**Background**

A builder of universal milling machines needs a hydraulic tool changer arm. It carries tools in size 40 steep-taper holders (DIN 69871) between a chain magazine and the spindle. Machine shops will run it daily and pay for its repairs, so a long stop costs them more than a part.

**Goals**

- Carry 10 kg tools, always seated the same way round.
- Move the holder 500 mm along a level line, from 174 mm behind the mounting face to 326 mm before it. The first 220 mm from the magazine must be straight.
- On the way, swing the arm 90° about that line, from level to upright, and turn the tool's axis 90° in the arm.
- Draw the holder or the grip 120 mm square to the line at both stations. The holder's groove lies 565 mm out at the magazine, and the tool's axis 660 mm out at the spindle. The chain and the headstock make the other moves.
- Travel between stations within 2 s, and draw within 0.8 s.
- Present the holder within 1 mm.
- Keep hold of the tool if oil or current fails.
- Let customers change wearing parts and seals with hand tools and a press.

**Constraints**

- 150 a year; middle price class.
- At most 1,800 mm long and 190 kg.
- Mounting: a 270 mm bore, five M10 bolts and two 8 mm dowels.
- Supply: 50 bar, 15 l/min, three valves with check valves; 24 V; slideway oil.
- Chips, coolant and oil mist.
- The maker has general machining, grinding, gear cutting, sheet-metal, welding and paint shops, and buys castings, forgings, heat treatment, plating and standard parts.

---

## Four motions, three valves

The holder must slide, swing, reach and turn, but only three valves are free. Two motions have to share a cylinder. Slide and swing always happen on the same trip, so they are the pair.

| Choice | Taken | Alternative, and why it loses |
|---|---|---|
| Slide and swing | One cylinder; a cam slot in the column swings the arm | A separate rotary drive needs a fourth valve |
| Main cylinder | In line, behind the mounting face | Beside the column it must stand 120.5 mm off the axis (98 mm sleeve radius + 22.5 mm half block). Its 3.6 kN push would tilt the sleeve with 436 N m |
| Bore | 32 mm | 40 mm: 15 l/min gives 199 mm/s, so 2.5 s. 25 mm: 249 N m of swing torque before friction, a thin margin over the 170 N m of weight |
| Slot angle | 30° | 20°: the swing takes 340 mm, and too little straight run is left. 45°: 235 N m before friction, again a thin margin |
| Reach guide | Cylinder rod and one guide rod | Open rails would lie in the chips |

## Swinging the arm with a slot

The column is a tube, 150 mm outside and 120 mm inside. A rod in its bore pushes an adapter. A pin joins the adapter to the sleeve through the slot, and a 40 mm roller on the pin follows the slot.

At 50 bar and 90% efficiency the piston pushes 0.9 × 5 × 804 = 3.6 kN and pulls 2.5 kN. With the roller at 65 mm radius, the push gives 3,617 × 0.065 / tan 30° = 407 N m before friction. The arm's weight needs about 170 N m with the reach drawn in, an estimate still to be tested. At 300 mm/s the blends also ask for 13 rad/s²; the torque for this and for friction has yet to be worked out. The full side of the piston therefore does the lifting.

The curve takes 102 / tan 30° + 60 = 237 mm, with 60 mm parabolic blends against jerks. Before it lie 246 mm of straight travel, after it 17 mm. The swing thus ends before the 14 mm cushion begins.

Only the straight runs set the arm's angle at the stations. They are ground to 0.04 mm over the roller. The milled curve may have 0.45 mm.

The pin is pressed into a cap on the sleeve, and the adapter pushes on its inner end. If the roller carries nothing, the rod's 3,617 N acts on the column's axis, 57 mm from the root of the pin's 20 mm end: about 260 MPa before the notch. The shoulder there has no radius yet and the load reverses on every trip, so it needs one, and its fatigue strength must be worked out before release.

The 18 mm rod stands 728 mm out of the drum's face at full stroke. As a pin-ended strut it buckles at π²EI/L² = 20 kN, over five times the push. A 76 mm stop tube keeps the piston away from the gland there.

## Column and sleeve

The sleeve rides on two bronze bushes with centres 222 mm apart. The moving arm with its tool weighs about 98 kg (estimate). At full stroke, with this weight taken at the sleeve's middle, it bends the column by 961 N × 0.674 m = 648 N m, or 3.3 MPa at the drum. Stiffness matters more than strength, because the slot opens the tube and weakens it in torsion.

## Reach and wrist

The reach cylinder is bored in the sleeve's bracket. Its rod and a 45 mm guide rod stand 90 mm apart, and together keep the support from turning. At full reach the load on the guide rod is at most about 200 N m (estimate), or 25 MPa in its hollow section.

The tool lies behind the mounting face at the magazine, while the sleeve stays before it. A 40 mm cross-arm bridges this. It turns in two ball bearings whose centres are 171 mm apart.

A 25 mm cylinder works on a crank, whose lever is 28 mm at the worse end of its travel. It gives at least 62 N m out and 48 N m in. A tool whose centre lies 118 mm beside the wrist and 100 mm along it needs 98 N × 0.155 m = 15 N m. Two screws set the end positions.

## Holding a tool without oil

A spring shuts two hardened jaws in the holder's groove. A sprung pin stands between their tails in transit, so they can't open. Ramps on the machine press it at each station. A key fits the deeper drive slot only, so the holder seats one way round.

## Pieces and processes at 150 a year

| Family | Material | Process, and what it asks |
|---|---|---|
| Sleeve, support | Cast iron | Sand casting: 1° draft or more, 3 to 4 mm stock on the main machined faces, cores for the hollows |
| Column | 42CrMo4 | Turn, mill, harden, grind |
| Drum, pin cap | C45 | Turn and drill |
| Flange | S235 | Laser-cut plate, ground and drilled |
| Cylinder head and cap, adapter, crank, gripper body and lid | C45 | Mill |
| Bushes, cartridges, stop tube, wrist gland and piston | Phosphor bronze | Turn |
| Main, reach, wrist and guide rods | C45 | Turn and grind; the three piston rods are chromed |
| Cross-arm, lock pin, thrust collar | 42CrMo4 | Turn |
| Cam pin, jaws, key | 16MnCr5 | Turn or mill, case-harden |
| Main and reach pistons, covers, spacer, catch pusher | 11SMnPb30 | Turn |
| Brackets, bottom plate | Sheet steel | Laser, bend where needed |

At this volume a pattern pays for the two hollow bodies. Welding each from many plates would add fixtures and stress relief.

Bearings, cam roller, seals, fittings, clevis, switches, junction box, oil distributor and screws are bought.

## Lines that follow the arm

Four hoses, two leads and one oil tube start at a bulkhead on the flange. The hoses loop outside all that the bracket sweeps. Two feed the reach; two pass through a gland in the support to the wrist. Six inductive switches report the ends of the three strokes. The three that look for a gap use their NC output, so a dead lead reports no end.

## Assembly and repair

1. Join drum, flange and column. Ream the column's dowel holes through drum and column together.
2. Fit the main cylinder, then the adapter on its rod.
3. Slide on the sleeve, then insert cam pin and roller from outside.
4. Build the wrist into the support, slide its guide rod into the bracket, and insert the reach rod from behind.
5. Add gripper, pipe and lines. Bleed, and set the stops.

For repair, the pin cap has a puller thread. With the pin out and the lines off, the sleeve slides off the column's free end. Bushes are pressed, and the main and reach rods' seals sit in cartridges. The main rod's cartridge comes off once the thrust collar has been pressed off the rod.

## Check against the brief

| Target | Verdict |
|---|---|
| 10 kg, size 40, one way round | Key: met. Drives: enough for the estimated weights; the swing's friction and acceleration are still to be added. Jaw retention: to be tested |
| 500 mm, 90°, 120 mm, 90°; 220 mm straight | Met; 246 mm straight. The holder goes from 174 mm behind the face to 326 mm before it; groove 422 + 23 + 120 = 565 mm out, tool's axis 422 + 118 + 120 = 660 mm |
| Station to station in 2 s | 1.7 s at 300 mm/s, using 14.5 l/min. With the wrist moving too, (402 + 29) cm³ at 250 cm³/s still takes 1.7 s. Cushioning to be tested |
| Draw in 0.8 s | 0.6 s at 200 mm/s; the pressure loss in the 4 mm hose bores and the cushioning are to be tested |
| Holder within 1 mm | Missed for now, and to be tested once the guide bush is longer and the roller fits closer. At full reach the slot's play gives 0.41 mm, the roller's 0.04 mm on its pin as much again, the guide bush's 0.43 mm and the reach rod's 0.08 × 252 / 90 = 0.22 mm: 1.47 mm, before the sleeve bushes' play, twist and bending. The guide bush must grow to 140 mm, which cuts its share to 0.05 × 635 / 140 = 0.23 mm; rod and bracket then reach about 70 mm further back, where the hoses beside the bulkhead, and the leads and oil tube behind the bracket, must make way and the room in the machine has to be checked. That still leaves 1.27 mm, so the roller must also fit closer on its pin and in the slot, and the whole sum be done again |
| Hold without oil or current | Tool: spring and lock need neither; jaw retention to be tested. Axes: the machine's check valves hold them, but not if a hose bursts; missed until check valves sit on the cylinders |
| 1,800 mm long | Met, 1,614 mm |
| 190 kg | 172 kg estimated; to be weighed |
| Mounting and supply | Mounting: met; the arm brings one of the two dowels, and a reamed hole for the other. Supply: met but for the machine's valves, which must lose their check valves and relieve the hoses at rest; to be settled with the buyer |
| Repair with hand tools and a press | Met by the layout; times to be tested. The life of roller, slot and bushes in daily use isn't shown and needs a calculation |
| Chips and coolant | Wipers and seals fitted; to be tested. Still open: the cam slot beyond the sleeve and the column's free end need covers, which the model lacks |
| Middle price class | Not costed; a costing must come before release |

I accept these weak spots, all but the short guide bush and the burst hose:

- The swing can't move without the slide.
- Drum and column stay a pair, because their dowel holes are reamed together.
- The guide bush is only 70 mm long for a long overhang.
- A relief for the wrist cylinder thins the support's deck to 5.1 mm.
- The key's screw lies behind the lock pin, so a new key means opening the gripper.
- The hoses hang free and need a look at each service. The check valves sit on the machine, so a burst hose can let an axis sink. Pilot-operated check valves must sit on the cylinders themselves; their room there has to be checked. The machine's own check valves must then go and its valves relieve the hoses at rest, or trapped pressure can keep the new ones open; this has to be settled with the buyer. The model below has neither these valves nor the longer guide bush and closer roller yet, and it can't be released without them.
- Some short edges on the castings must be dressed by hand.

design.py (build123d, millimetres) builds the pieces and their assembly, and ends with product, the parts list, where each made piece names the folder of its shop programs. Its other words: bodies: what moves as one, the first standing still; joins: how the copies of a body hold; joints: a tree, each at 0 in the pose drawn; after: joints that move first; flexible: thin and springy; stops: copies that meet at the end of a range; loops: pins that close a linkage; followers: pushed along until they touch; springs: their two ends; cables: drawn only; order: each copy with the way it comes from, and how far; show: about six seconds of the product at work; stands: false if it is held, hung or bolted down; mounted: what a wall, door or bench holds; pushed: stays until it is moved on; part_of: the larger machine; yearly: how many are made in a year; spec: the ratings, loads, sizes and flows of such a product; drives: what moves each axis; tools: tool points with their payload; tolerances: datums, sizes and fits that matter, by piece. Part 1 of 4:

FILE: design.py
"""Hydraulic tool transfer arm of a universal milling machine, for size 40 steep-taper tools.

The column lies along y. The main bodies' frames below have their z along the column; stations count from the drum's face.
"""

from dataclasses import dataclass
from functools import cache
from math import acos, atan, atan2, cos, degrees, hypot, radians, sin, sqrt, tan

from build123d import *


# ---------------------------------------------------------------- axes
AXIS_HEIGHT = 390
PORT_ANGLE, PIN_ANGLE, BRACKET_ANGLE = -21, 18, 144  # about the column, from upright toward +x
STROKE, STROKE_OUT = 500, 288  # the slide's travel, and how far out it stands
SWING, SWUNG = 90, 7.5  # the swing's travel, and how far on it stands
REACH, WRIST_TURN = 120, 90
WRIST_X, WRIST_Y, CRANKED = 10, 422, 126  # the wrist in the bracket's frame, and the support's direction
PIN_Z = 548

# ---------------------------------------------------------------- fits
PLAY, ROD_PLAY, PRESS, GUIDE_PRESS, BIG_PRESS = 0.05, 0.08, 0.04, 0.07, 0.09  # a bush is bored larger by what pressing closes it
DRAFT, STOCK = 1, 4
EDGE_BREAK = 0.35  # on the square cut edges of pieces that are too large to tumble
POINT = tan(radians(31))  # a drill's point is this many radii long
PITCH = {4: 0.7, 5: 0.8, 6: 1, 8: 1.25, 10: 1.5, 12: 1.75, 16: 2}
CLEARANCE = {4: 4.5, 5: 5.5, 6: 6.6, 8: 9, 10: 11, 16: 17.5}
G14_D, G14_PITCH = 13.16, 1.337  # ISO 228 G1/4
GAUGE_D, GAUGE_PIN, DEEP_SLOT_R = 72.3, 7, 22.8  # DIN 69871 size 40: its 60 degree groove over pins, and the floor of its deeper drive slot

# ---------------------------------------------------------------- drum, flange and column
DRUM_D, DRUM_NOSE_D, DRUM_RELIEF_D = 270, 268, 260
DRUM_BAND_Z, DRUM_RELIEF_Z, DRUM_L = 52, 68, 74
DRUM_WEB, DRUM_BORE = 28, 30
DRUM_SCREW_R, DRUM_SCREW_STEP = 67, 30
FLANGE_T, FLANGE_R, FLANGE_FLAT, EAR_SIDE, EAR_R = 19.5, 160, 102, 23, 18
FLANGE_BACK = DRUM_L + FLANGE_T
FLANGE_SCREW_R, MOUNT_R = 105, 149
COLUMN_D, COLUMN_END, COLUMN_LEAD = 150, 905, 3  # the outer wiper stays on the full diameter at the end of the stroke
COLUMN_BORE, COLUMN_MOUTH, FLANGE_BORE = 120, 1, 150.2
ROLLER_BORE, ROLLER_D, ROLLER_W, ROLLER_R = 22, 40, 15.8, 65  # sealed needle roller RNA 2203-2RS
SLOT_START, SLOT_SLOPE, SLOT_BLEND, SLOT_OVERRUN, SLOT_EDGE = 200, 30, 60, 3, 1
RUN_PLAY, CURVE_PLAY, SLOT_LEAD = 0.04, 0.45, 12  # the straight runs are ground to the roller, and set the swing at both stations
MARK_D, SWITCH_AHEAD = 14, 1.5  # the slide's and the reach's switches change this far before the stops

# ---------------------------------------------------------------- main cylinder, ISO 6020-2, 32 x 18
BORE, ROD_D, BARREL_D = 32, 18, 38
BLOCK, TIE_D, TIE_SQUARE = 45, 6, 33.2
HEAD_W, HEAD_H, HEAD_L, HEAD_SCREWS = 84, 54, 42, (32, 64)
CAP_Z, CAP_L = -667, 33
HEAD_PORT_Z, CAP_PORT = -24, 18
SPIGOT_D, SPIGOT_L, GROOVE_Z, RING_GROOVE_D, RING_GROOVE_W, CORD = 32.3, 8, 3.5, 29, 2.8, 2
NOSE_D, SPEAR_D, SPEAR_PLAY, CUSHION_L, NEEDLE_AT, BYPASS_R, BYPASS_D = 21, 9, 0.2, 14, 19, 12.5, 2  # cushions
NEEDLE_OUT, NEEDLE_IN, NEEDLE_TIP = 9, 6.3, 12.3  # set one turn from shut
PISTON_L, PISTON_END_D, PISTON_END = 33, 23, 5
CARTRIDGE_NOSE, COLLAR_D, COLLAR_T, RETAINER_T = 16, 40, 5, 8
CARTRIDGE_SEAT = CARTRIDGE_NOSE + 0.3  # the cartridge bears on its collar alone, and its nose stands clear of the floor
STOP_TUBE_D = 26
PISTON_Z = CAP_Z + SPIGOT_L + STROKE_OUT
STOP_TUBE_L = -HEAD_L - CAP_Z - 2 * SPIGOT_L - STROKE - PISTON_L
TIE_IN, TIE_OUT = 12, 9
PIPE_D, PIPE_WALL, ELBOW_Z, BAND_Z = 10, 1.5, -613, -464
BANJO_D, BANJO_H, STUB, STUB_D, PIPE_IN = 27, 22, 30, 16, 7  # ISO 8434-1, size 10 L
PIPE_R = HEAD_H / 2 + BANJO_H / 2

# ---------------------------------------------------------------- adapter and cam pin
ADAPTER_W, ADAPTER_L, ADAPTER_TOP, ADAPTER_BORE, JOURNAL_D = 44, 50, 52, 18, 14
THRUST_D, THRUST_T, THRUST_FLOOR, THRUST_GRIP, ROD_WASHER = 28, 3, 4, 6, (10.5, 25, 4)
PIN_D, PIN_TIP_D, PIN_TIP_R, PIN_SEAT, PIN_ROOT_R = 25, 20, 24, 26, 0.8
ROLLER_FLOAT, ROLLER_GUIDE_D, ROLLER_RING_T = 0.2, 32, 3
THRUST_Z = PIN_Z - ADAPTER_L / 2 - THRUST_T - 0.1
JOURNAL_Z, NUT_Z = THRUST_Z - THRUST_FLOOR, 2 * PIN_Z - THRUST_Z

# ---------------------------------------------------------------- sleeve and bracket (x across the reach, y along it)
SLEEVE_D, SLEEVE_Z, SLEEVE_END = 196, 390, 682
SLEEVE_CORE_D, BUSH_D, BUSH_L, BUSH_FEED = 156, 162, 50, 35
RING_T, RING_IN, WIPER_D, WIPER_T = 6, 10, 158, 5
BOSS_D, BOSS_R, PIN_CAP_D, PIN_CAP_T = 96, 102, 92, 10
PIN_CAP_SPIGOT_D, PIN_CAP_FOOT, PIN_CAP_SCREW_R, NIPPLE_ANGLE = 50, 79, 35, -45
FRONT, BRACKET_Z, BRACKET_END = 103, 392, 576
REAR, WALL_REAR, BRACKET_X, SLAB_X, BRACKET_WALL, POCKET_FLOOR = -106, -80, 192, 110, 14, 42
REACH_REAR, REACH_BOSS_Z = -118, 486  # the boss behind the reach cylinder
LEDGE_X, LEDGE_Z, LEDGE_END = -74, 400, 628
PAD_X, PAD_Y, PAD_Z, PAD_HOLES_Z = -106, (-26, 10), 497, (558, 572, 637, 651)
STEPS = ((-93, 63, 590, 657), (-85, 72, SLEEVE_Z + 4, 428))  # two small pads: x, y, from, to
EYE_BOSS, EYE_BOSS_D = (14, -136, 590), 34
OIL_PAD_Y, OIL_PAD_RIM, OIL_PORTS = -99, 11, ((-50, SLEEVE_Z + RING_IN + BUSH_FEED), (-32, 456))  # to the near bush, and to the cam slot
DISTRIBUTOR_ANGLE, DISTRIBUTOR_R, DISTRIBUTOR_L, OUTLET_PITCH, OUTLET_X = 0, 96, 80, 22, -4
DISTRIBUTOR_Z = SLEEVE_END - RING_IN - BUSH_FEED - OUTLET_X  # an outlet in its foot feeds the far bush
FLAP_X, FLAP_Y, FLAP_Z, FLAP_L, FLAP_D, AXLE_D, AXLE_L = -62, 89, 502, 106, 28, 12, 140
FLAP_POCKET_X, FLAP_POCKET_Y = -44, 73
PAD_W, PAD_H, PAD_L, PAD_TAIL = 38, 45, 24, (16, 21, 15, 20)  # flap pad; its tail: wide, down, up, long
FLAP_PAD_AT, DOG_AT, DOG = (-52, FRONT, 616), (-60, FRONT, 436), (14, 6, 40)
BUTTON_AT = (-71, 91, 414)
RODS_X, GUIDE_Z, REACH_Z = 150, 440, 530
SIDE_POCKET = (120, 475, 504, 64)  # floor, from, to, half width
GUIDE_D, GUIDE_BUSH_D, GUIDE_BUSH_L, GUIDE_WIPER_T, GUIDE_CORE_D, REACH_CORE_D = 45, 55, 70, 8, 49, 26
GUIDE_TAIL, GUIDE_EDGE, GUIDE_CAP_D, GUIDE_CAP_T, GUIDE_VENT_Y = -100, 1, 52, 4, -75
RETAINER_D, RETAINER_SEAT_D, RETAINER_SCREW_R = 66, 66.4, 26
REACH_CUSHION, REACH_NOSE_PLAY, PISTON_HEX, FEED_D, FEED_W, COVER_RING_Z = 12, 0.1, (19, 5), 28, 5, -3  # the reach's cushions
REACH_TOP = FRONT - RETAINER_T - COLLAR_T - CARTRIDGE_NOSE - FEED_W - REACH_CUSHION  # the faces on which its piston stops
REACH_BOTTOM = REACH_TOP - REACH - PISTON_L + 2 * PISTON_END
REACH_PORT_Y = (REACH_BOTTOM - REACH_CUSHION - FEED_W / 2, REACH_TOP + REACH_CUSHION + FEED_W / 2)
HOSE_D, STEM_L, CLAMP_H, CLAMP_SPAN = 8, 24, 24, 10
SWITCH_L, SWITCH_GAP, SWITCH_PAD_X, SWITCH_PAD_Z, SLIDE_SWITCH_Z = 40, 1.5, 100, 584, (596, 614)
REACH_SWITCH_Y = (GUIDE_TAIL + GUIDE_EDGE + SWITCH_AHEAD, GUIDE_TAIL + GUIDE_EDGE + REACH - SWITCH_AHEAD)
BOX_AT, BOX_SIZE, CLAMP_AT = (BRACKET_X, -5, 556), (30, 110, 20), (BRACKET_X, -45, 412)
BULKHEAD_X, BULKHEAD_Y, BULKHEAD_W, BULKHEAD_FOOT, BULKHEAD_H, BULKHEAD_T = 85, -136, 48, 42, 106, 4

# ---------------------------------------------------------------- cranked support (origin on the wrist, x toward its tip)
ARM_Z, ARM_END, ARM_TOP, ARM_BOTTOM = 412, 570, -10, -64
PARTING = (ARM_Z + ARM_END) / 2
CROWN_R, BROW_R, BROW_ANGLE, SLOPE_X, GUSSET_X, EDGE_R = 60, 150, 48, -113, -263, 4
WALL, DECK, GUSSET_T = 10, 7, 12
FOOT_Y, FOOT_T, FOOT_X, GUSSET_TOP, TONGUE_X, TONGUE_END, FOOT_Z = 105, 24, (120, 306), 138, 45, 516, 392
NOSE_Z, NOSE_ROOT_D, NOSE_TIP_D = 372, 100, 74
NOSE_PAD, NOSE_PAD_T = ((-30, 36), (-65, -10), (-52, -54), (0, -30), (0, 30)), 6
FRONT_BEARING, REAR_BEARING = (35, 62, 14), (25, 47, 12)  # 6007 and 6005
FRONT_BEARING_Z, REAR_BEARING_Z, REAR_PAD_Z, REAR_BOSS_D, COVER_SCREW_R = 382, 554, 572, 74, 30
FRONT_FLOAT, SHAFT_SEAL_T = 0.5, 7  # the front outer ring floats so far each way; the rear bearing locates the shaft
FRONT_SEAT_D, FRONT_SEAT_FLOOR = FRONT_BEARING[1] + 0.02, FRONT_BEARING_Z + FRONT_BEARING[2] + FRONT_FLOAT
RAIL = (10, 15, 118)
ROD_SEAT, GUIDE_SCREW_L, PLATE_T = 4, 120, 1.5
ENTRY_X, ENTRY_Z, ENTRY_L, ENTRY_IN, LEAD_D = 265, 470, 30, 8, 3.5  # the gland for hoses and leads in the foot

# ---------------------------------------------------------------- wrist drive
WRIST_Z, CRANK_THROW, CRANK_T, LEVER_R, HUB_D, KEY = 525, 30, 9.8, 12, 38, (8, 7, 25)
CRANK_R = hypot(CRANK_THROW, CRANK_THROW)
PIVOT, PIVOT_D, EYE_T, LUG_Z, FORK_FLOOR = (-245, -44), 10, 14, 502, -25
WRIST_BORE, WRIST_ROD_D, WRIST_BARREL_D, WRIST_PISTON_L, WRIST_SPARE = 25, 12, 33, 18, 1  # spare: the stroke that the stop screws leave at each end
EYE_R, EYE_L, WRIST_FLOOR, WRIST_BORE_END, WRIST_MOUTH, GLAND_L = 11, 16, 34, 119, 142, 9
PORT_BAND_D, PORT_BAND_L, BARREL_FLATS, GLAND_FLATS = 44, 17, 34, 30
WRIST_CUSHION, WRIST_SPEAR_D, WRIST_NOSE_D, WRIST_NOSE_PLAY = 7, 12, 15, 0.06
WRIST_PORTS, CLEVIS_L, CLEVIS_HALF, PIN_OUT = (24, 125.5), 60, 10, 3
WRIST_SPAN = hypot(-CRANK_THROW - PIVOT[0], -CRANK_THROW - PIVOT[1])
WRIST_LEAN = degrees(atan2(-CRANK_THROW - PIVOT[1], -CRANK_THROW - PIVOT[0]))
SHELF_X, SHELF_Y, SHELF_END = (-46, -4), (-56, -44), 446
HOLDER_X, HOLDER_Z, HOLDER_TOP, HOLDER_T, WRIST_SWITCHES = (-90, 42), 498, -21, 2, ((30, -31), (-71, -33))
STOP_L, STOP_MOUTHS, STOP_BOSS_D, SPACER_L = (50, 40), (56, 45), 22, 8
PIVOT_L, PIVOT_FLOOR = 50, 508
DECK_RELIEF_X, DECK_RELIEF_W, DECK_RELIEF_R, DECK_RELIEF_FLOOR = (-137, -97), 36, 6.5, -16

# ---------------------------------------------------------------- cross-arm and gripper (x toward the jaws, y along the tool)
SHAFT_D, SHAFT_Z, FLAT, FLAT_END = 40, 260, 16, 342
TOOL_X, TOOL_Z = 118, 188
GRIP_BACK, GRIP_FRONT, GRIP_BOTTOM, GRIP_HALF, GRIP_TAIL, GRIP_EDGE = -22, 45, 66, 70, 148, 3
LIP_X, LIP_Y, SPINDLE_ROOM_R, HOLDER_ROOM_R = 92, 48, 47, 36
LID_T, LID_X, LID_TAPER = 8, 88, (55, 60)
JAW_T, JAW_PIVOT, JAW_OUT, JAW_IN, JAW_TIP = 14, (52, 42), 55, 20, (144, 36, 42)
GROOVE_R, JAW_SQUEEZE, WRAP = 28.5, 0.2, 30  # in the groove of a DIN 69871 size 40 flange, which lifts each jaw so far off its stop
RIDGE = round(2 * (GROOVE_R + JAW_SQUEEZE - (GAUGE_D - 3 * GAUGE_PIN) / 2) * tan(radians(30)), 1)
JAW_FLOOR = FLAT + JAW_T + 0.2
POCKET_X, CHEEK_X, ISLAND, JAW_OPEN = -6, 38, (39, 10, 9), 4
SPRING_X, SPRING_D, SPRING_WIRE, SPRING_SEAT_D, SPRING_SEAT, SEAT_ROOT_R, SPRING_FREE = 18, 11.5, 2.2, 12.5, 3, 0.5, 53
JAW_PIN_L, JAW_PIN_IN, JAW_TAIL, LUG_X, LUG_GAP = 28, 3, -2, 8, 16.8
LOCK_X, LOCK_D, LOCK_BITE, LOCK_STROKE, LOCK_SHOULDER, LOCK_BUTTON = 3, 16, 4, 5, 56, (7, 7)
LOCK_SPRING_D, LOCK_SPRING_WIRE, LOCK_SPRING_L, LOCK_SPRING_FREE = 5.5, 0.8, 39, 49
LOCK_FLOOR = FLAT - 1 - LOCK_STROKE
KEY_X, KEY_TANG, KEY_NOSE, KEY_W, KEY_LEAD, KEY_LEAD_ANGLE = 56, 14, 7, 16, 1.5, 30  # in the 16.1 drive slot of the same flange
KEY_TIP = TOOL_X - DEEP_SLOT_R - 0.5  # too long for the shallow slot, so a holder seats one way round only
GRIP_MID = (FLAT + GRIP_BOTTOM) / 2
PLUG_D, PLUG_T, BOLT_Z, GRIP_DOWELS_Z = 34, 8, 286, (270, 328)
DOWEL_SLOT, GRIP_DOWEL_DEPTH, DOWEL_LEAD = (10, 8.02), 13, 0.4  # one dowel places the gripper; the other stands in a slot and only keeps it from turning
PUSHER_D, PUSHER_Z, PUSHER_END = 44, 307, 86
TRIP_SCREW_AT = (-13, GRIP_BOTTOM, 268)


# ================================================================ frames
def around(angle, z=0):
    """A frame on the column's axis, its x at this angle."""
    return Pos(0, z, AXIS_HEIGHT) * Rot(0, angle, 0) * Location(Plane((0, 0, 0), x_dir=(0, 0, 1), z_dir=(0, 1, 0)))


def polar(r, angle):
    return r * cos(radians(angle)), r * sin(radians(angle))


def facing(at, way):
    return Location(Plane(at, z_dir=way))


def radial(angle, r, z):
    """z points away from the axis, x along it."""
    return Location(Plane((*polar(r, angle), z), x_dir=(0, 0, 1), z_dir=(*polar(1, angle), 0)))


def ring_of(r, angles, z, way):
    return [facing((*polar(r, a), z), way) for a in angles]


def spot(place):
    return tuple(place.position)


def heading(place):
    return tuple(Plane(place).z_dir)


PX, NX, PY, NY, PZ, NZ = (1, 0, 0), (-1, 0, 0), (0, 1, 0), (0, -1, 0), (0, 0, 1), (0, 0, -1)
FLIP = Rot(180, 0, 0)
CORNERS = [(i, j) for i in (-1, 1) for j in (-1, 1)]
BASE, ADAPTER, ARM = around(PORT_ANGLE), around(PIN_ANGLE, PIN_Z), around(BRACKET_ANGLE)
ARM_IN_BASE = Rot(0, 0, BRACKET_ANGLE - PORT_ANGLE)
FOOT = Rot(0, 0, -CRANKED) * Pos(-WRIST_X, -WRIST_Y)  # the bracket's frame, seen from the support
SUPPORT = ARM * FOOT.inverse()
WRIST = ARM * Pos(WRIST_X, WRIST_Y)
GRIPPER = WRIST * Pos(0, 0, TOOL_Z)
PIN_AXIS = radial(PIN_ANGLE - BRACKET_ANGLE, 0, PIN_Z)
DISTRIBUTOR_SEAT = radial(DISTRIBUTOR_ANGLE - BRACKET_ANGLE, DISTRIBUTOR_R, DISTRIBUTOR_Z)
REACH_AXIS, GUIDE_AXIS = (facing((RODS_X, 0, z), PY) for z in (REACH_Z, GUIDE_Z))
CRANK_ANGLE = 180 + WRIST_TURN / 2
CRANK = SUPPORT * Pos(0, 0, WRIST_Z) * Rot(0, 0, CRANK_ANGLE)
WRIST_CYLINDER = SUPPORT * Location(Plane((*PIVOT, WRIST_Z), x_dir=NZ, z_dir=(*polar(1, WRIST_LEAN), 0)))


# ================================================================ features
@dataclass
class Holes:
    """A pattern of like holes. Each place is a mouth, with z out of the metal."""

    name: str
    at: list
    d: float
    depth: float
    pitch: float = 0  # tapped
    reamed: bool = False
    through: bool = False
    seat: tuple = None  # counterbore: diameter, depth
    sink: float = 0  # countersink's diameter

    @property
    def drill(self):
        return round((self.d - self.pitch) * 10 + 0.01) / 10 if self.pitch else self.d - (0.15 if self.d < 10 else 0.2) * self.reamed

    @property
    def drilled(self):
        return self.depth + (0 if self.through else round(3 * self.pitch) + self.reamed)

    @property
    def mouth(self):
        return self.sink or self.d + 0.8 * self.reamed

    def cutter(self):
        r, core = self.d / 2, self.drill / 2
        top = [(self.seat[0] / 2, 0), (self.seat[0] / 2, -self.seat[1]), (r, -self.seat[1])] if self.seat else [(self.mouth / 2, 0), (r, r - self.mouth / 2)]
        floor = [(0, -self.depth)] if self.through else [(core, -self.depth), (core, -self.drilled), (0, -self.drilled - POINT * core)]
        corners = dict.fromkeys([(0, 0), *top, (r, -self.depth), *floor])
        return Solid.revolve(Face(Wire.make_polygon([(x, 0, z) for x, z in corners])), 360, Axis.Z)

    def heads(self, above=0):
        """Where the screws' heads bear."""
        return [at * Pos(0, 0, above - (self.seat[1] if self.seat else 0)) for at in self.at]


def tapped(name, at, m, depth, pitch=None, **more):
    return Holes(name, at, m, depth, pitch or PITCH[m], **more)


def clear(name, at, m, depth, **more):
    return Holes(name, at, CLEARANCE[m], depth, through=True, **more)


def sunk(name, at, m, depth):
    return clear(name, at, m, depth, sink=2.24 * m + 0.2)


def drill(*patterns):
    for holes in patterns:
        cutter = holes.cutter()
        add([cutter.moved(at) for at in holes.at], mode=Mode.SUBTRACT)


@dataclass
class Turned:
    """Steps along z from start: (diameter, up to z), or (diameter, up to z, diameter there) for a cone."""

    start: float
    outside: list
    inside: list = ()
    edge: float = 0.5
    threads: tuple = ()  # diameter, pitch, from, to

    @property
    def end(self):
        return self.outside[-1][1]

    def is_groove(self, steps, i, side):
        if not 0 < i < len(steps) - 1 or len(steps[i]) > 2:
            return False
        return steps[i][1] - steps[i - 1][1] <= 8 and all(side * (steps[k][0] - steps[i][0]) > 0 for k in (i - 1, i + 1))

    def flank(self, side):
        """(radius, z) along the outside (1) or the inside (-1), with its edges chamfered."""
        steps = self.outside if side > 0 else self.inside or [(0, self.end)]
        corners, z = [], self.start
        for i, (d, end, *cone) in enumerate(steps):
            ends = []
            for k, at, inward in ((i - 1, z, 1), (i + 1, end, -1)):
                if cone or not d:
                    ends.append([((cone[0] if cone and inward < 0 else d) / 2, at)])
                    continue
                beside = None if not 0 <= k < len(steps) else steps[k][2] if k < i and len(steps[k]) > 2 else steps[k][0]
                drop = self.edge if beside is None else 0 if self.is_groove(steps, k, side) else side * (d - beside) / 2
                c = max(min(self.edge, drop, (end - z) / 3), 0)
                ends.append([(d / 2 - side * c, at), (d / 2, at + inward * c)][::inward])
            corners, z = corners + ends[0] + ends[1], end
        return list(dict.fromkeys((round(r, 4), round(z, 4)) for r, z in corners))

    def section(self):
        inside = [p for p in self.flank(-1)[::-1] if p not in self.flank(1)]
        if self.inside and not self.inside[0][0]:
            inside = inside[:-2] + [(0, self.inside[0][1]), (0, self.start)]
        return Face(Wire.make_polygon([(r, 0, z) for r, z in self.flank(1) + inside]))


def outline(corners, radius=0):
    """A polygon; a third number at a corner is its own radius."""
    with BuildSketch() as sketch:
        Polygon(*[c[:2] for c in corners], align=None)
        for x, y, *own in corners:
            if r := own[0] if own else radius:
                fillet(sketch.vertices().sort_by_distance((x, y, 0))[0], r)
    face = sketch.face()
    return face if face.normal_at().Z > 0 else -face


def oblong(x0, x1, y0, y1, radius=0):
    return outline([(x0, y0), (x1, y0), (x1, y1), (x0, y1)], radius)


def disc(d, x=0, y=0):
    return Face(Wire.make_circle(d / 2, Plane((x, y, 0))))


def drawn(face, parting, ahead, behind=0, draft=DRAFT):
    """The outline drawn out of the parting plane, with draft both ways."""
    halves = [Solid.extrude_taper(face, (0, 0, ahead), draft)] if ahead else []
    halves += [Solid.extrude_taper(face, (0, 0, behind), draft).mirror(Plane.XY)] if behind else []
    return (halves[0].fuse(*halves[1:]) if halves[1:] else halves[0]).moved(Location(parting))


def prism(face, z0, z1, plane=Plane.XY):
    return Solid.extrude(face.moved(Pos(0, 0, z0)), (0, 0, z1 - z0)).moved(Location(plane))


def round_bar(d, z0, z1, at=Location()):
    return Solid.make_cylinder(d / 2, abs(z1 - z0), Plane((0, 0, min(z0, z1)))).moved(at)


def seat(d, mouth, floor, at, lead=1):
    """A bore from its mouth down to its floor, with a lead-in."""
    way = 1 if floor > mouth else -1
    corners = [(0, mouth), (d / 2 + lead, mouth), (d / 2, mouth + way * lead), (d / 2, floor), (0, floor)]
    return Solid.revolve(Face(Wire.make_polygon([(r, 0, z) for r, z in dict.fromkeys(corners)])), 360, Axis.Z).moved(at)


def block(x, y, z):
    return Solid.make_box(x[1] - x[0], y[1] - y[0], z[1] - z[0], Plane((x[0], y[0], z[0])))


def hexagon_outline(across):
    return Face(Wire.make_polygon([polar(across / sqrt(3), 60 * k) for k in range(6)]))


def hexagon(across, z0, z1, at=Location()):
    return prism(hexagon_outline(across), z0, z1).moved(at)


def flats(across, z0, z1):
    """What two spanner flats take off a round piece."""
    return [block((-across, across), sorted((side * across / 2, side * across)), (z0, z1)) for side in (-1, 1)]


def turned(shape, *holes):
    with BuildPart() as part:
        revolve(shape.section(), Axis.Z)
        drill(*holes)
    return part.part


def root_at(part, shoulder):
    """The inside corner of a turned shoulder."""
    return part.edges().filter_by(GeomType.CIRCLE).filter_by_position(Axis.Z, shoulder - 0.1, shoulder + 0.1).sort_by(SortBy.RADIUS)[0]


def ring_groove(z, bore=BORE):
    """The steps of a spigot's O-ring groove, about z."""
    return [(bore - PLAY, z - RING_GROOVE_W / 2), (RING_GROOVE_D, z + RING_GROOVE_W / 2)]


# ================================================================ drum, flange and column
SCREW_ANGLES = [a for a in range(0, 360, DRUM_SCREW_STEP) if a % 180 != 90]
FLANGE_SCREW_ANGLES = (-30, 30, 90, 150, 210)
DRUM = Turned(0, [(DRUM_NOSE_D - 3, 1.5, DRUM_NOSE_D), (DRUM_NOSE_D, DRUM_BAND_Z), (DRUM_D, DRUM_RELIEF_Z), (DRUM_RELIEF_D, DRUM_L)],
              [(COLLAR_D, COLLAR_T), (DRUM_BORE, DRUM_WEB), (COLUMN_D, DRUM_L)], edge=1)
DRUM_SCREWS = clear("column screws", ring_of(DRUM_SCREW_R, SCREW_ANGLES, 0, NZ), 8, DRUM_WEB)
# The drum's bore centres the column. With its screws tight, both dowel holes are finish-reamed through drum and column together, and the two stay a pair.
DRUM_DOWELS = Holes("column dowels", ring_of(DRUM_SCREW_R, (90, 270), 0, NZ), 8, DRUM_WEB, reamed=True, through=True)
HEAD_SCREW_XY = [(i * HEAD_SCREWS[0] / 2, j * HEAD_SCREWS[1] / 2) for i, j in CORNERS]
DRUM_FRONT_HOLES = [DRUM_SCREWS, DRUM_DOWELS, tapped("cylinder screws", [facing((x, y, 0), NZ) for x, y in HEAD_SCREW_XY], 8, 16),
                    Holes("index mark", ring_of(125, (6,), 0, NZ), 6, 6)]
DRUM_BACK_HOLES = [tapped("flange screws", ring_of(FLANGE_SCREW_R, FLANGE_SCREW_ANGLES, DRUM_L, PZ), 10, 21),
                   Holes("flange dowel", ring_of(FLANGE_SCREW_R, (0,), DRUM_L, PZ), 10, 14, reamed=True)]


def make_drum():
    with BuildPart() as part:
        revolve(DRUM.section(), Axis.Z)
        drill(*DRUM_FRONT_HOLES, *DRUM_BACK_HOLES)
    return part.part


EAR_X = (FLANGE_R + FLANGE_FLAT * sin(radians(EAR_SIDE))) / cos(radians(EAR_SIDE))
EAR = (EAR_X - EAR_R / tan(radians(45 - EAR_SIDE / 2)), EAR_R - FLANGE_FLAT)
BULKHEAD_SCREW_XY = [(-28, 14), (-28, -4)]
BULKHEAD = Pos(BULKHEAD_X, BULKHEAD_Y)
FLANGE_SCREWS = clear("drum screws", ring_of(FLANGE_SCREW_R, FLANGE_SCREW_ANGLES, FLANGE_T, PZ), 10, FLANGE_T, seat=(18, 10.5))
FLANGE_DOWELS = Holes("machine dowels", [Pos(*polar(143, 2), FLANGE_T), Pos(*polar(162, -34), FLANGE_T)], 8, FLANGE_T, reamed=True, through=True)
FLANGE_BOLTS = clear("machine bolts", [Pos(*EAR, FLANGE_T), *ring_of(MOUNT_R, (8, 59, 139, 201), FLANGE_T, PZ)], 10, FLANGE_T, sink=CLEARANCE[10] + 2 * EDGE_BREAK)
FLANGE_HOLES = [FLANGE_SCREWS, FLANGE_DOWELS, FLANGE_BOLTS,
                Holes("drum dowel", ring_of(FLANGE_SCREW_R, (0,), FLANGE_T, PZ), 10, FLANGE_T, reamed=True, through=True),
                tapped("bulkhead screws", [ARM_IN_BASE * BULKHEAD * Pos(x, y, FLANGE_T) for x, y in BULKHEAD_SCREW_XY], 6, 11)]


def flange_outline():
    heel = (-sqrt(FLANGE_R ** 2 - FLANGE_FLAT ** 2), -FLANGE_FLAT)
    with BuildSketch() as sketch:
        with BuildLine():
            Polyline(heel, (EAR_X, -FLANGE_FLAT), polar(FLANGE_R, EAR_SIDE))
            ThreePointArc(polar(FLANGE_R, EAR_SIDE), (0, FLANGE_R), heel)
        make_face()
        fillet(sketch.vertices().group_by(Axis.Y)[0], EAR_R)
    return sketch.face()


def make_flange():
    with BuildPart() as part:
        extrude(flange_outline(), FLANGE_T, PZ)
        add(round_bar(FLANGE_BORE, 0, FLANGE_T), mode=Mode.SUBTRACT)
        drill(*FLANGE_HOLES)
    return part.part


COLUMN = Turned(DRUM_WEB, [(COLUMN_D - 2, DRUM_WEB + 1, COLUMN_D - PLAY), (COLUMN_D - PLAY, COLUMN_END - COLUMN_LEAD), (COLUMN_D - PLAY, COLUMN_END, COLUMN_D - 2)],
                [(COLUMN_BORE, COLUMN_END - COLUMN_MOUTH), (COLUMN_BORE, COLUMN_END, COLUMN_BORE + 2 * COLUMN_MOUTH)], edge=0)
MARK_ANGLE, MARK_BEYOND = BRACKET_ANGLE + SWUNG - PORT_ANGLE, MARK_D / 2 - SWITCH_AHEAD
COLUMN_HOLES = [tapped("drum screws", ring_of(DRUM_SCREW_R, SCREW_ANGLES, DRUM_WEB, NZ), 8, 20),
                Holes("drum dowels", ring_of(DRUM_SCREW_R, (90, 270), DRUM_WEB, NZ), 8, 13, reamed=True),
                Holes("marks for the slide's switches",
                      [radial(MARK_ANGLE, COLUMN_D / 2, SLIDE_SWITCH_Z[0] - STROKE_OUT - MARK_BEYOND),
                       radial(MARK_ANGLE - SWING, COLUMN_D / 2, SLIDE_SWITCH_Z[1] + STROKE - STROKE_OUT + MARK_BEYOND)], MARK_D, 4, sink=MARK_D + 1.5)]

# The cam slot: a straight run, a helix between two parabolic blends, and a short straight run. Its flanks lie along the roller throughout.
RUN_ANGLE, RISE, CURVE_ARC = PIN_ANGLE + SWUNG - PORT_ANGLE, tan(radians(SLOT_SLOPE)), ROLLER_R * radians(SWING)
CURVE_Z = PIN_Z - sqrt(2 * SLOT_BLEND * ROLLER_R * radians(SWUNG) / RISE)
CURVE_END = CURVE_Z + CURVE_ARC / RISE + SLOT_BLEND
RUNS = ((SLOT_START, CURVE_Z - SLOT_LEAD), (PIN_Z + STROKE - STROKE_OUT + SLOT_OVERRUN, CURVE_END + SLOT_LEAD))  # each from its round end


def cam_law(z):
    """With the pin at z: how far the arm has swung, and the slot's slope."""
    into = max(min(z - CURVE_Z, CURVE_END - z), 0)
    blend = min(into, SLOT_BLEND)
    swung = degrees(RISE * (into - blend + blend ** 2 / (2 * SLOT_BLEND)) / ROLLER_R)
    return swung if 2 * z < CURVE_Z + CURVE_END else SWING - swung, degrees(atan(RISE * blend / SLOT_BLEND))


def slot_frame(z):
    """z points out along the pin, x along the slot."""
    swung, slope = cam_law(z)
    return radial(RUN_ANGLE - swung, 0, z) * Rot(0, 0, slope)


def slot_flank(z):
    """One flank as (across, out): its foot inside the bore, the start of its chamfer, and the chamfer's run-out."""
    eased = min(max(min(z - RUNS[0][1], RUNS[1][1] - z) / SLOT_LEAD, 0), 1)
    half = (ROLLER_D + RUN_PLAY + eased * (CURVE_PLAY - RUN_PLAY)) / 2
    rim, top = sqrt(COLUMN_D ** 2 / 4 - (half * cos(radians(cam_law(z)[1]))) ** 2) - SLOT_EDGE, COLUMN_D / 2 + 1
    return [(half, COLUMN_BORE / 2 - 8), (half, rim), (half + top - rim, top)]


def slot_section(z):
    flank = slot_flank(z)
    return Face(Wire.make_polygon([(0, y, r) for y, r in flank] + [(0, -y, r) for y, r in flank[::-1]])).moved(slot_frame(z))


def make_column():
    with BuildPart() as part:
        revolve(COLUMN.section(), Axis.Z)
        loft([slot_section(CURVE_Z + (CURVE_END - CURVE_Z) * k / 40) for k in range(41)], mode=Mode.SUBTRACT)
        for (end, lead), curve in zip(RUNS, (CURVE_Z, CURVE_END)):
            flank = slot_flank(end)
            loft([slot_section(lead), slot_section(curve)], ruled=True, mode=Mode.SUBTRACT)
            extrude(slot_section(lead), abs(end - lead), (0, 0, end - lead), mode=Mode.SUBTRACT)
            half = Face(Wire.make_polygon([(0, y, r) for y, r in [(0, flank[0][1]), *flank, (0, flank[2][1])]]))
            add(Solid.revolve(half, 180, Axis((0, 0, 0), (0, 0, lead - end))).moved(slot_frame(end)), mode=Mode.SUBTRACT)
        drill(*COLUMN_HOLES)
    return part.part


# ================================================================ main cylinder; head and cap stand on the face that meets the barrel
TIE_XY = [(i * TIE_SQUARE / 2, j * TIE_SQUARE / 2) for i, j in CORNERS]
SPIGOT = Turned(0, [*ring_groove(GROOVE_Z, SPIGOT_D), (SPIGOT_D - PLAY, SPIGOT_L - 0.8), (SPIGOT_D - PLAY, SPIGOT_L, SPIGOT_D - PLAY - 1.6)], edge=0)


def cushion_holes(height, room):
    """The bypass from the barrel, past the needle, into the port's room."""
    side = facing((-height / 2, 0, SPIGOT_L - NEEDLE_AT), NX)
    return [Holes("bypass", [Pos(-BYPASS_R, 0, SPIGOT_L)], BYPASS_D, NEEDLE_AT),
            tapped("cushion needle", [side], 5, height / 2 - BYPASS_R - 2.7),
            Holes("needle seat", [side], BYPASS_D, (height - room) / 2 + 0.5)]


HEAD = BASE * Pos(0, 0, -HEAD_L) * FLIP
HEAD_PORT = radial(0, HEAD_H / 2, -HEAD_L - HEAD_PORT_Z)
HEAD_FIXING = clear("drum screws", [Pos(x, y) for x, y in HEAD_SCREW_XY], 8, HEAD_L)
HEAD_NEEDLE = cushion_holes(HEAD_H, NOSE_D)
HEAD_HOLES = [HEAD_FIXING, tapped("tie rods", [Pos(x, y) for x, y in TIE_XY], TIE_D, TIE_IN + 2), *HEAD_NEEDLE,
              Holes("cushion bore", [Pos(0, 0, SPIGOT_L)], NOSE_D, SPIGOT_L + HEAD_L, reamed=True, through=True),
              Holes("port", [HEAD_PORT], G14_D, 11, G14_PITCH), Holes("port passage", [HEAD_PORT], 6, HEAD_H / 2 - 8)]


def head_outline():
    return oblong(-HEAD_H / 2, HEAD_H / 2, -HEAD_W / 2, HEAD_W / 2, 3)


def make_cylinder_head():
    with BuildPart() as part:
        extrude(head_outline(), HEAD_L, NZ)
        revolve(SPIGOT.section(), Axis.Z)
        add(seat(BORE, -HEAD_L, CARTRIDGE_SEAT - HEAD_L, Location()), mode=Mode.SUBTRACT)
        drill(*HEAD_HOLES)
    return part.part


CAP = BASE * Pos(0, 0, CAP_Z)
CAP_PORT_AT = radial(0, BLOCK / 2, -CAP_PORT)
CAP_NEEDLE = cushion_holes(BLOCK, SPEAR_D)
CAP_HOLES = [clear("tie rods", [Pos(x, y) for x, y in TIE_XY], TIE_D, CAP_L), *CAP_NEEDLE,
             Holes("cushion bore", [Pos(0, 0, SPIGOT_L)], SPEAR_D, SPIGOT_L + CAP_PORT + 4, reamed=True),
             Holes("port", [CAP_PORT_AT], G14_D, 11, G14_PITCH), Holes("port passage", [CAP_PORT_AT], 6, BLOCK / 2 - 2)]


def cap_outline():
    return oblong(-BLOCK / 2, BLOCK / 2, -BLOCK / 2, BLOCK / 2, 2)


def make_cylinder_cap():
    with BuildPart() as part:
        extrude(cap_outline(), CAP_L, NZ)
        revolve(SPIGOT.section(), Axis.Z)
        drill(*CAP_HOLES)
    return part.part


BARREL_L, TIE_L = -HEAD_L - CAP_Z, TIE_IN - HEAD_L - CAP_Z + CAP_L + TIE_OUT
BARREL = Turned(0, [(BARREL_D - 1, SPIGOT_L), (BARREL_D, BARREL_L - SPIGOT_L), (BARREL_D - 1, BARREL_L)],
                [(SPIGOT_D, SPIGOT_L), (SPIGOT_D, SPIGOT_L + 1, BORE), (BORE, BARREL_L - SPIGOT_L - 1), (BORE, BARREL_L - SPIGOT_L, SPIGOT_D), (SPIGOT_D, BARREL_L)])
TIE_ROD = Turned(0, [(TIE_D, TIE_L)], edge=0.7, threads=((TIE_D, 1, 0, 16), (TIE_D, 1, TIE_L, TIE_L - 14)))
CARTRIDGE = Turned(-CARTRIDGE_NOSE, [*ring_groove(-6), (BORE - PLAY, 0), (COLLAR_D - 0.2, COLLAR_T), (DRUM_BORE - PLAY, COLLAR_T + RETAINER_T)],
                   [(ROD_D, -14), (22, -10), (ROD_D, 7), (22, 11), (ROD_D, COLLAR_T + RETAINER_T)])
PISTON = Turned(0, [(PISTON_END_D, PISTON_END), (BORE - 0.6, 7), (29, 11), (BORE - 0.6, 14.5), (27.4, 18.5), (BORE - 0.6, 22), (29, 26),
                    (BORE - 0.6, PISTON_L - PISTON_END), (PISTON_END_D, PISTON_L)])
PISTON_THREAD = tapped("rod", [Pos(0, 0, PISTON_L)], 12, PISTON_L, through=True)
ROD_THREAD = [(SPEAR_D - SPEAR_PLAY, -24.5, 12), (12, -4), (9.4, 0)]  # M12 for the piston, sealed with locking compound
ROD_Z = PISTON_Z + PISTON_L
MAIN_ROD = Turned(-PISTON_L - CUSHION_L, [(SPEAR_D - SPEAR_PLAY, -26), *ROD_THREAD, (ROD_D - ROD_PLAY, JOURNAL_Z - ROD_Z), (JOURNAL_D - PLAY, NUT_Z - ROD_Z),
                                          (10, NUT_Z - ROD_Z + 1.5), (7.7, NUT_Z - ROD_Z + 4.5), (10, NUT_Z - ROD_Z + 18), (10, NUT_Z - ROD_Z + 19, 8)],
                  threads=((12, PITCH[12], -26, -4), (10, PITCH[10], NUT_Z - ROD_Z + 19, NUT_Z - ROD_Z + 4.5)))
TOMMY_HOLE = Holes("tommy bar", [radial(0, ROD_D / 2, JOURNAL_Z - ROD_Z - 20)], 5, ROD_D, through=True)
STOP_TUBE = Turned(0, [(STOP_TUBE_D, STOP_TUBE_L), (NOSE_D - 0.1, STOP_TUBE_L + CUSHION_L)],
                   [(ROD_D - ROD_PLAY - PRESS, 30), (ROD_D + 0.2, STOP_TUBE_L + CUSHION_L)], edge=0.4)
PIPE_L = HEAD_PORT_Z - ELBOW_Z - 2 * (STUB - PIPE_IN) + 8


def make_barrel():
    return turned(BARREL)


def make_tie_rod():
    return turned(TIE_ROD)


def make_cartridge():
    return turned(CARTRIDGE)


def make_piston():
    return turned(PISTON, PISTON_THREAD)


def make_main_rod():
    return turned(MAIN_ROD, TOMMY_HOLE)


def make_stop_tube():
    return turned(STOP_TUBE)


def make_pipe():
    with BuildPart() as part:
        with BuildSketch():
            Circle(PIPE_D / 2)
            Circle(PIPE_D / 2 - PIPE_WALL, mode=Mode.SUBTRACT)
        extrude(amount=PIPE_L)
    return part.part


# ================================================================ adapter, cam pin and roller
ADAPTER_HOLES = [Holes("thrust bushes", [Pos(0, 0, ADAPTER_L / 2)], ADAPTER_BORE, ADAPTER_L, reamed=True, through=True),
                 Holes("cam pin", [facing((ADAPTER_TOP, 0, 0), PX)], PIN_TIP_D, ADAPTER_TOP - PIN_TIP_R + 1, reamed=True)]
THRUST_BUSH = Turned(-THRUST_T, [(THRUST_D, 0), (ADAPTER_BORE + PRESS, 16)], [(JOURNAL_D + PRESS, 16)])
THRUST_COLLAR = Turned(-THRUST_GRIP, [(THRUST_D, THRUST_FLOOR)], [(ROD_D - ROD_PLAY - PRESS, 0), (JOURNAL_D + 0.2, THRUST_FLOOR)], edge=0.3)  # spreads the rod's push over the bush's flange
PIN_CAP = Turned(PIN_CAP_FOOT, [(PIN_CAP_SPIGOT_D - 0.03, BOSS_R), (PIN_CAP_D, BOSS_R + PIN_CAP_T)],
                 [(PIN_D, PIN_CAP_FOOT + PIN_SEAT + 1), (0, BOSS_R + PIN_CAP_T)], edge=1)
PIN_CAP_SCREWS = clear("screws", ring_of(PIN_CAP_SCREW_R, (0, 90, 180, 270), BOSS_R + PIN_CAP_T, PZ), 6, PIN_CAP_T, seat=(11, 6.5))
PIN_CAP_PULLER = tapped("puller", [Pos(0, 0, PIN_CAP.end)], 8, PIN_CAP.end - PIN_CAP.inside[0][1], through=True)
NIPPLE = tapped("grease nipple", ring_of(PIN_CAP_SCREW_R, (NIPPLE_ANGLE,), PIN_CAP.end, PZ), 6, PIN_CAP_T, through=True)
JOURNAL_R = [ROLLER_R + side * (ROLLER_W / 2 + ROLLER_FLOAT) for side in (-1, 1)]
CAM_PIN = Turned(PIN_TIP_R, [(PIN_TIP_D - 2, PIN_TIP_R + 1.5, PIN_TIP_D - 0.03), (PIN_TIP_D - 0.03, JOURNAL_R[0] - ROLLER_RING_T - 1), (PIN_TIP_D + PRESS, JOURNAL_R[0]),
                             (ROLLER_BORE, JOURNAL_R[1]), (ROLLER_GUIDE_D, PIN_CAP_FOOT), (PIN_D + PRESS, PIN_CAP_FOOT + PIN_SEAT - 1.5), (PIN_D + PRESS, PIN_CAP_FOOT + PIN_SEAT, PIN_D - 1)], edge=0.3)
ROLLER_RING = Turned(-ROLLER_RING_T, [(ROLLER_GUIDE_D, 0)], [(PIN_TIP_D, 0)], edge=0.3)  # keeps the roller on its pin


def adapter_outline():
    half = ADAPTER_W / 2
    return outline([(-half, -half, 8), (ADAPTER_TOP - 8, -half, 4), (ADAPTER_TOP, 8 - half), (ADAPTER_TOP, half - 8), (ADAPTER_TOP - 8, half, 4), (-half, half, 8)])


def make_adapter():
    with BuildPart() as part:
        extrude(adapter_outline(), ADAPTER_L / 2, both=True)
        drill(*ADAPTER_HOLES)
    return part.part


def make_thrust_bush():
    return turned(THRUST_BUSH)


def make_thrust_collar():
    return turned(THRUST_COLLAR)


def make_pin_cap():
    return turned(PIN_CAP, PIN_CAP_SCREWS, PIN_CAP_PULLER, NIPPLE)


def make_cam_pin():
    with BuildPart() as part:
        revolve(CAM_PIN.section(), Axis.Z)
        fillet([root_at(part, shoulder) for shoulder in (JOURNAL_R[1], PIN_CAP_FOOT)], PIN_ROOT_R)
    return part.part


def make_roller_ring():
    return turned(ROLLER_RING)


# ================================================================ sleeve with its bracket: parted at y = 0
SPLIT = Plane.XZ  # outlines on it are (x, z); ahead is the rear
RETAINER_ANGLES = (45, 135, 225, 315)
GUIDE_SEAT_Y = FRONT - GUIDE_WIPER_T - GUIDE_BUSH_L
FLAP_PAD_SCREW_X, DOG_SCREW_Z, BOX_SCREW_Y = (-9, 9), (-12, 12), (-48, 48)
REACH_PORTS = tapped("reach ports", [facing((BRACKET_X, y, REACH_Z), PX) for y in REACH_PORT_Y], 10, 11, 1)
REACH_SWITCHES = tapped("reach switches", [facing((BRACKET_X, y, GUIDE_Z), PX) for y in REACH_SWITCH_Y], 8, BRACKET_X - RODS_X - GUIDE_D / 2, 1, through=True)
SLIDE_SWITCHES = tapped("slide switches", [facing((SWITCH_PAD_X, 0, z), PX) for z in SLIDE_SWITCH_Z], 8, SWITCH_PAD_X - COLUMN_D / 2, 1, through=True)
GUIDE_OIL = tapped("guide oil port", [facing((BRACKET_X, GUIDE_SEAT_Y + GUIDE_BUSH_L / 2, GUIDE_Z), PX)], 8, 8, 1)
SLEEVE_OIL = tapped("sleeve oil ports", [facing((x, OIL_PAD_Y, z), NY) for x, z in OIL_PORTS], 8, 8, 1)
BUTTON = tapped("rest button", [facing((LEDGE_X, *BUTTON_AT[1:]), NX)], 8, 18, seat=(21, BUTTON_AT[0] - LEDGE_X))
AXLE_HOLE = Holes("flap roller's axle", [Pos(FLAP_X, FLAP_Y, LEDGE_END)], AXLE_D, AXLE_L - 1)
SLEEVE_HOLES = [
    REACH_PORTS, REACH_SWITCHES, SLIDE_SWITCHES, GUIDE_OIL, SLEEVE_OIL, BUTTON,
    Holes("reach passages", REACH_PORTS.at, 4, BRACKET_X - RODS_X - BORE / 2 + 1),
    Holes("guide oil passage", GUIDE_OIL.at, 4, BRACKET_X - RODS_X - GUIDE_BUSH_D / 2 + 1),
    Holes("sleeve oil passages", SLEEVE_OIL.at, 4, 38),
    Holes("far bush's oil passage", [DISTRIBUTOR_SEAT * Pos(OUTLET_X, 0)], 3, DISTRIBUTOR_R - BUSH_D / 2 + 1),
    Holes("grease way to the cam slot", [PIN_AXIS * at * Pos(0, 0, -PIN_CAP_T) for at in NIPPLE.at], 4, 30),
    Holes("guide's vent", [facing((BRACKET_X, GUIDE_VENT_Y, GUIDE_Z), PX)], 3, BRACKET_X - RODS_X - GUIDE_CORE_D / 2 + 1),
    tapped("junction box", [facing((BRACKET_X, BOX_AT[1] + y, BOX_AT[2]), PX) for y in BOX_SCREW_Y], 4, 12),
    tapped("hose clamp", [facing(CLAMP_AT, PX)], 6, 14),
    tapped("retainer", [REACH_AXIS * at for at in ring_of(RETAINER_SCREW_R, RETAINER_ANGLES, FRONT - RETAINER_T, PZ)], 5, 14),
    tapped("end cover", [REACH_AXIS * at for at in ring_of(RETAINER_SCREW_R, RETAINER_ANGLES, REACH_REAR + RETAINER_T, NZ)], 5, 14),
    tapped("flap pad", [facing((FLAP_PAD_AT[0] + x, FRONT, FLAP_PAD_AT[2] + 1), PY) for x in FLAP_PAD_SCREW_X[1:]], 8, 12),
    tapped("trip dog", [facing((DOG_AT[0], FRONT, DOG_AT[2] + z), PY) for z in DOG_SCREW_Z], 4, 9),
    tapped("lifting eye", [facing(EYE_BOSS, NY)], 12, 22, sink=13),
    tapped("cam strip", [facing((PAD_X, 0, z), NX) for z in PAD_HOLES_Z], 6, 10, sink=6.8),
    tapped("pin cap", [PIN_AXIS * at for at in ring_of(PIN_CAP_SCREW_R, (0, 90, 180, 270), BOSS_R, PZ)], 6, 15),
    tapped("distributor", [DISTRIBUTOR_SEAT * Pos(OUTLET_X + x, 0) for x in (-OUTLET_PITCH / 2, OUTLET_PITCH / 2)], 5, 9)]


def oil_pad(rim=OIL_PAD_RIM):
    (x0, z0), (x1, z1) = OIL_PORTS
    return oblong(x0 - rim, x1 + rim, z0 - rim, z1 + rim, 8)


def rear_boss(x0=SLAB_X, z0=REACH_BOSS_Z):
    """What stands out behind the bracket for the two rods."""
    x1 = BRACKET_X + STOCK
    return outline([(x0, z0, 30), (x1, z0), (x1, BRACKET_END), (x0, BRACKET_END)], 8)

@cache
def sleeve_skin():
    """The outside as cast, with stock on the faces that are machined."""
    z0, z1, x1 = SLEEVE_Z - STOCK, SLEEVE_END + STOCK, BRACKET_X + STOCK
    tube = round_bar(SLEEVE_D, z0 - 10, z1 + 10)
    pads = [drawn(oblong(PAD_X - 3, 0, PAD_Z, z1, 5), SPLIT, -PAD_Y[0], PAD_Y[1]),
            drawn(oil_pad(), SPLIT, 3 - OIL_PAD_Y),
            *[drawn(oblong(x, 0, start, end, 4), SPLIT, 0, y) for x, y, start, end in STEPS],
            drawn(oblong(0, SWITCH_PAD_X + 3, BRACKET_END - 10, SLIDE_SWITCH_Z[1] + 14, 4), SPLIT, 12, 12)]
    with BuildPart() as part:
        add(tube)
        add(drawn(disc(EYE_BOSS_D + 4, EYE_BOSS[0], EYE_BOSS[2]), SPLIT, -EYE_BOSS[1]))
        fillet(part.edges().filter_by(GeomType.BSPLINE), 5)
        for pad in pads:
            add(pad)
            fillet(part.edges(Select.NEW), 2)
        loft([disc(142, 0, 15).moved(PIN_AXIS * Pos(0, 0, 55)), disc(BOSS_D - 3, 0, -1).moved(PIN_AXIS * Pos(0, 0, BOSS_R + 3))])
        add(drawn(oblong(0, x1, BRACKET_Z, BRACKET_END, 8), SPLIT, -WALL_REAR, FRONT + 3))
        add(drawn(rear_boss(SLAB_X + 6, BRACKET_Z), SPLIT, -REAR))
        add(drawn(rear_boss(), SPLIT, 3 - REACH_REAR))
        mouth = oblong(44, SLAB_X + 1, BRACKET_Z + BRACKET_WALL, BRACKET_END - BRACKET_WALL, 10)  # I-section
        for y, depth in ((FRONT + 3, (FRONT + 3 - POCKET_FLOOR, 0)), (WALL_REAR, (0, -WALL_REAR - POCKET_FLOOR))):
            pocket = drawn(mouth.moved(Pos(-(y < 0), 0)), SPLIT.offset(-y), *depth, draft=2).cut(tube).solid()
            add(pocket.fillet(3, pocket.faces().sort_by_distance((RODS_X, 0, PIN_Z)).filter_by(Plane.XZ)[0].edges()), mode=Mode.SUBTRACT)
        add(drawn(oblong(LEDGE_X, 30, LEDGE_Z, LEDGE_END, 5), SPLIT, 0, FRONT + 3))
        add(drawn(oblong(-SLEEVE_D, 2 * SLEEVE_D, z0, z1), SPLIT, SLEEVE_D, SLEEVE_D), mode=Mode.INTERSECT)
    return part.part


def sleeve_cores(prints=0):
    """Rooms that the cores leave: the sleeve's bore, a pocket between the rods, the guide's bore and the reach cylinder's."""
    return [round_bar(SLEEVE_CORE_D, SLEEVE_Z - STOCK - prints, SLEEVE_END + STOCK + prints),
            drawn(oblong(SIDE_POCKET[0], BRACKET_X + STOCK + 10 + 1.5 * prints, *SIDE_POCKET[1:3], 8), SPLIT, SIDE_POCKET[3], SIDE_POCKET[3]),
            round_bar(GUIDE_CORE_D, REAR, FRONT + 3, GUIDE_AXIS), round_bar(REACH_CORE_D, REACH_REAR - 3, FRONT + 3, REACH_AXIS)]


def flap_pocket():
    return oblong(LEDGE_X - 20, FLAP_POCKET_X, FLAP_Z, FLAP_Z + FLAP_L, 6)


def distributor_flat():
    return oblong(-DISTRIBUTOR_L / 2 - 4, DISTRIBUTOR_L, -10, 10, 5)


def make_sleeve():
    with BuildPart() as part:
        add(sleeve_skin())
        add(sleeve_cores(), mode=Mode.SUBTRACT)
        add(block((PAD_X - 20, BRACKET_X), (EYE_BOSS[1], FRONT), (SLEEVE_Z, SLEEVE_END)), mode=Mode.INTERSECT)
        faced = [block((SLAB_X - 5, BRACKET_X), (REACH_REAR - 5, REACH_REAR), (SLEEVE_Z, BRACKET_END)),
                 block((PAD_X - 5, PAD_X), (-35, 20), (PAD_Z - 1, SLEEVE_END)),
                 prism(oil_pad(OIL_PAD_RIM + 1), -OIL_PAD_Y, 5 - OIL_PAD_Y, SPLIT),
                 block((SWITCH_PAD_X, SWITCH_PAD_X + 5), (-15, 15), (SWITCH_PAD_Z, SLIDE_SWITCH_Z[1] + 16)),
                 round_bar(BOSS_D + 8, BOSS_R, BOSS_R + 5, PIN_AXIS),
                 prism(distributor_flat(), 0, 20, Plane(DISTRIBUTOR_SEAT)),
                 prism(flap_pocket(), -FRONT, -FLAP_POCKET_Y, SPLIT)]
        add(faced, mode=Mode.SUBTRACT)
        bores = [seat(BUSH_D, SLEEVE_Z, SLEEVE_Z + RING_IN + BUSH_L, Location()), seat(BUSH_D, SLEEVE_END, SLEEVE_END - RING_IN - BUSH_L, Location()),
                 seat(PIN_CAP_SPIGOT_D, BOSS_R, 60, PIN_AXIS), seat(GUIDE_BUSH_D, FRONT, GUIDE_SEAT_Y, GUIDE_AXIS),
                 seat(RETAINER_SEAT_D, FRONT, FRONT - RETAINER_T, REACH_AXIS, 0.5), seat(RETAINER_SEAT_D, REACH_REAR, REACH_REAR + RETAINER_T, REACH_AXIS, 0.5),
                 seat(COLLAR_D, FRONT - RETAINER_T, FRONT - RETAINER_T - COLLAR_T, REACH_AXIS, 0), seat(GUIDE_CAP_D, REAR, REAR + GUIDE_CAP_T, GUIDE_AXIS, 0.5),
                 seat(BORE, FRONT - RETAINER_T - COLLAR_T, 0, REACH_AXIS), seat(BORE, REACH_REAR + RETAINER_T, 0, REACH_AXIS)]
        for bore in bores:
            add(bore, mode=Mode.SUBTRACT)
        drill(*SLEEVE_HOLES, AXLE_HOLE)
    return part.part


BUSH_BORE, GUIDE_BORE = COLUMN_D + BIG_PRESS, GUIDE_D + GUIDE_PRESS
SLEEVE_BUSH = Turned(0, [(BUSH_D + BIG_PRESS, BUSH_FEED - 3), (BUSH_D - 3, BUSH_FEED + 3), (BUSH_D + BIG_PRESS, BUSH_L)],
                     [(BUSH_BORE, BUSH_L - BUSH_FEED - 2), (COLUMN_D + 2, BUSH_L - BUSH_FEED + 2), (BUSH_BORE, BUSH_FEED - 2), (COLUMN_D + 2, BUSH_FEED + 2), (BUSH_BORE, BUSH_L)], edge=1)
SLEEVE_BUSH_OIL = Holes("oil holes", [radial(a, BUSH_D / 2, BUSH_FEED) for a in (0, 120, 240)], 3, 6, through=True)
WIPER_RING = Turned(-RING_T, [(SLEEVE_D, 0), (BUSH_D + BIG_PRESS, RING_IN)], [(WIPER_D, WIPER_T - RING_T), (COLUMN_D + 1, RING_IN)])
GUIDE_BUSH = Turned(0, [(GUIDE_BUSH_D + GUIDE_PRESS, GUIDE_BUSH_L / 2 - 3), (GUIDE_BUSH_D - 2, GUIDE_BUSH_L / 2 + 3), (GUIDE_BUSH_D + GUIDE_PRESS, GUIDE_BUSH_L)],
                    [(GUIDE_BORE, GUIDE_BUSH_L / 2 - 2), (GUIDE_D + 2, GUIDE_BUSH_L / 2 + 2), (GUIDE_BORE, GUIDE_BUSH_L)], edge=0.8)
GUIDE_BUSH_OIL = Holes("oil hole", [radial(0, GUIDE_BUSH_D / 2, GUIDE_BUSH_L / 2)], 3, 5, through=True)
RETAINER = Turned(0, [(RETAINER_D, RETAINER_T)], [(DRUM_BORE, RETAINER_T)])
# At each end of the reach a nose of the piston enters a close bore, and the last of the oil leaves by the gap round it
REACH_NOSE_D, NOSE_ENDS = PISTON_END_D - REACH_NOSE_PLAY, (PISTON_END - REACH_CUSHION, PISTON_L - PISTON_END + REACH_CUSHION)
REACH_PISTON = Turned(NOSE_ENDS[0] - PISTON_HEX[1], [(REACH_NOSE_D, PISTON_END), *PISTON.outside[1:-1], (REACH_NOSE_D, NOSE_ENDS[1])])
REACH_PISTON_THREAD = tapped("rod", [Pos(0, 0, REACH_PISTON.end)], 12, 29)
REACH_CARTRIDGE = Turned(-CARTRIDGE_NOSE - FEED_W - REACH_CUSHION, [(BORE - PLAY, -CARTRIDGE_NOSE - FEED_W), (FEED_D, -CARTRIDGE_NOSE), *CARTRIDGE.outside],
                         [(PISTON_END_D, -CARTRIDGE_NOSE), *CARTRIDGE.inside])
COVER_FEED = REACH_REAR + RETAINER_T - REACH_PORT_Y[0]
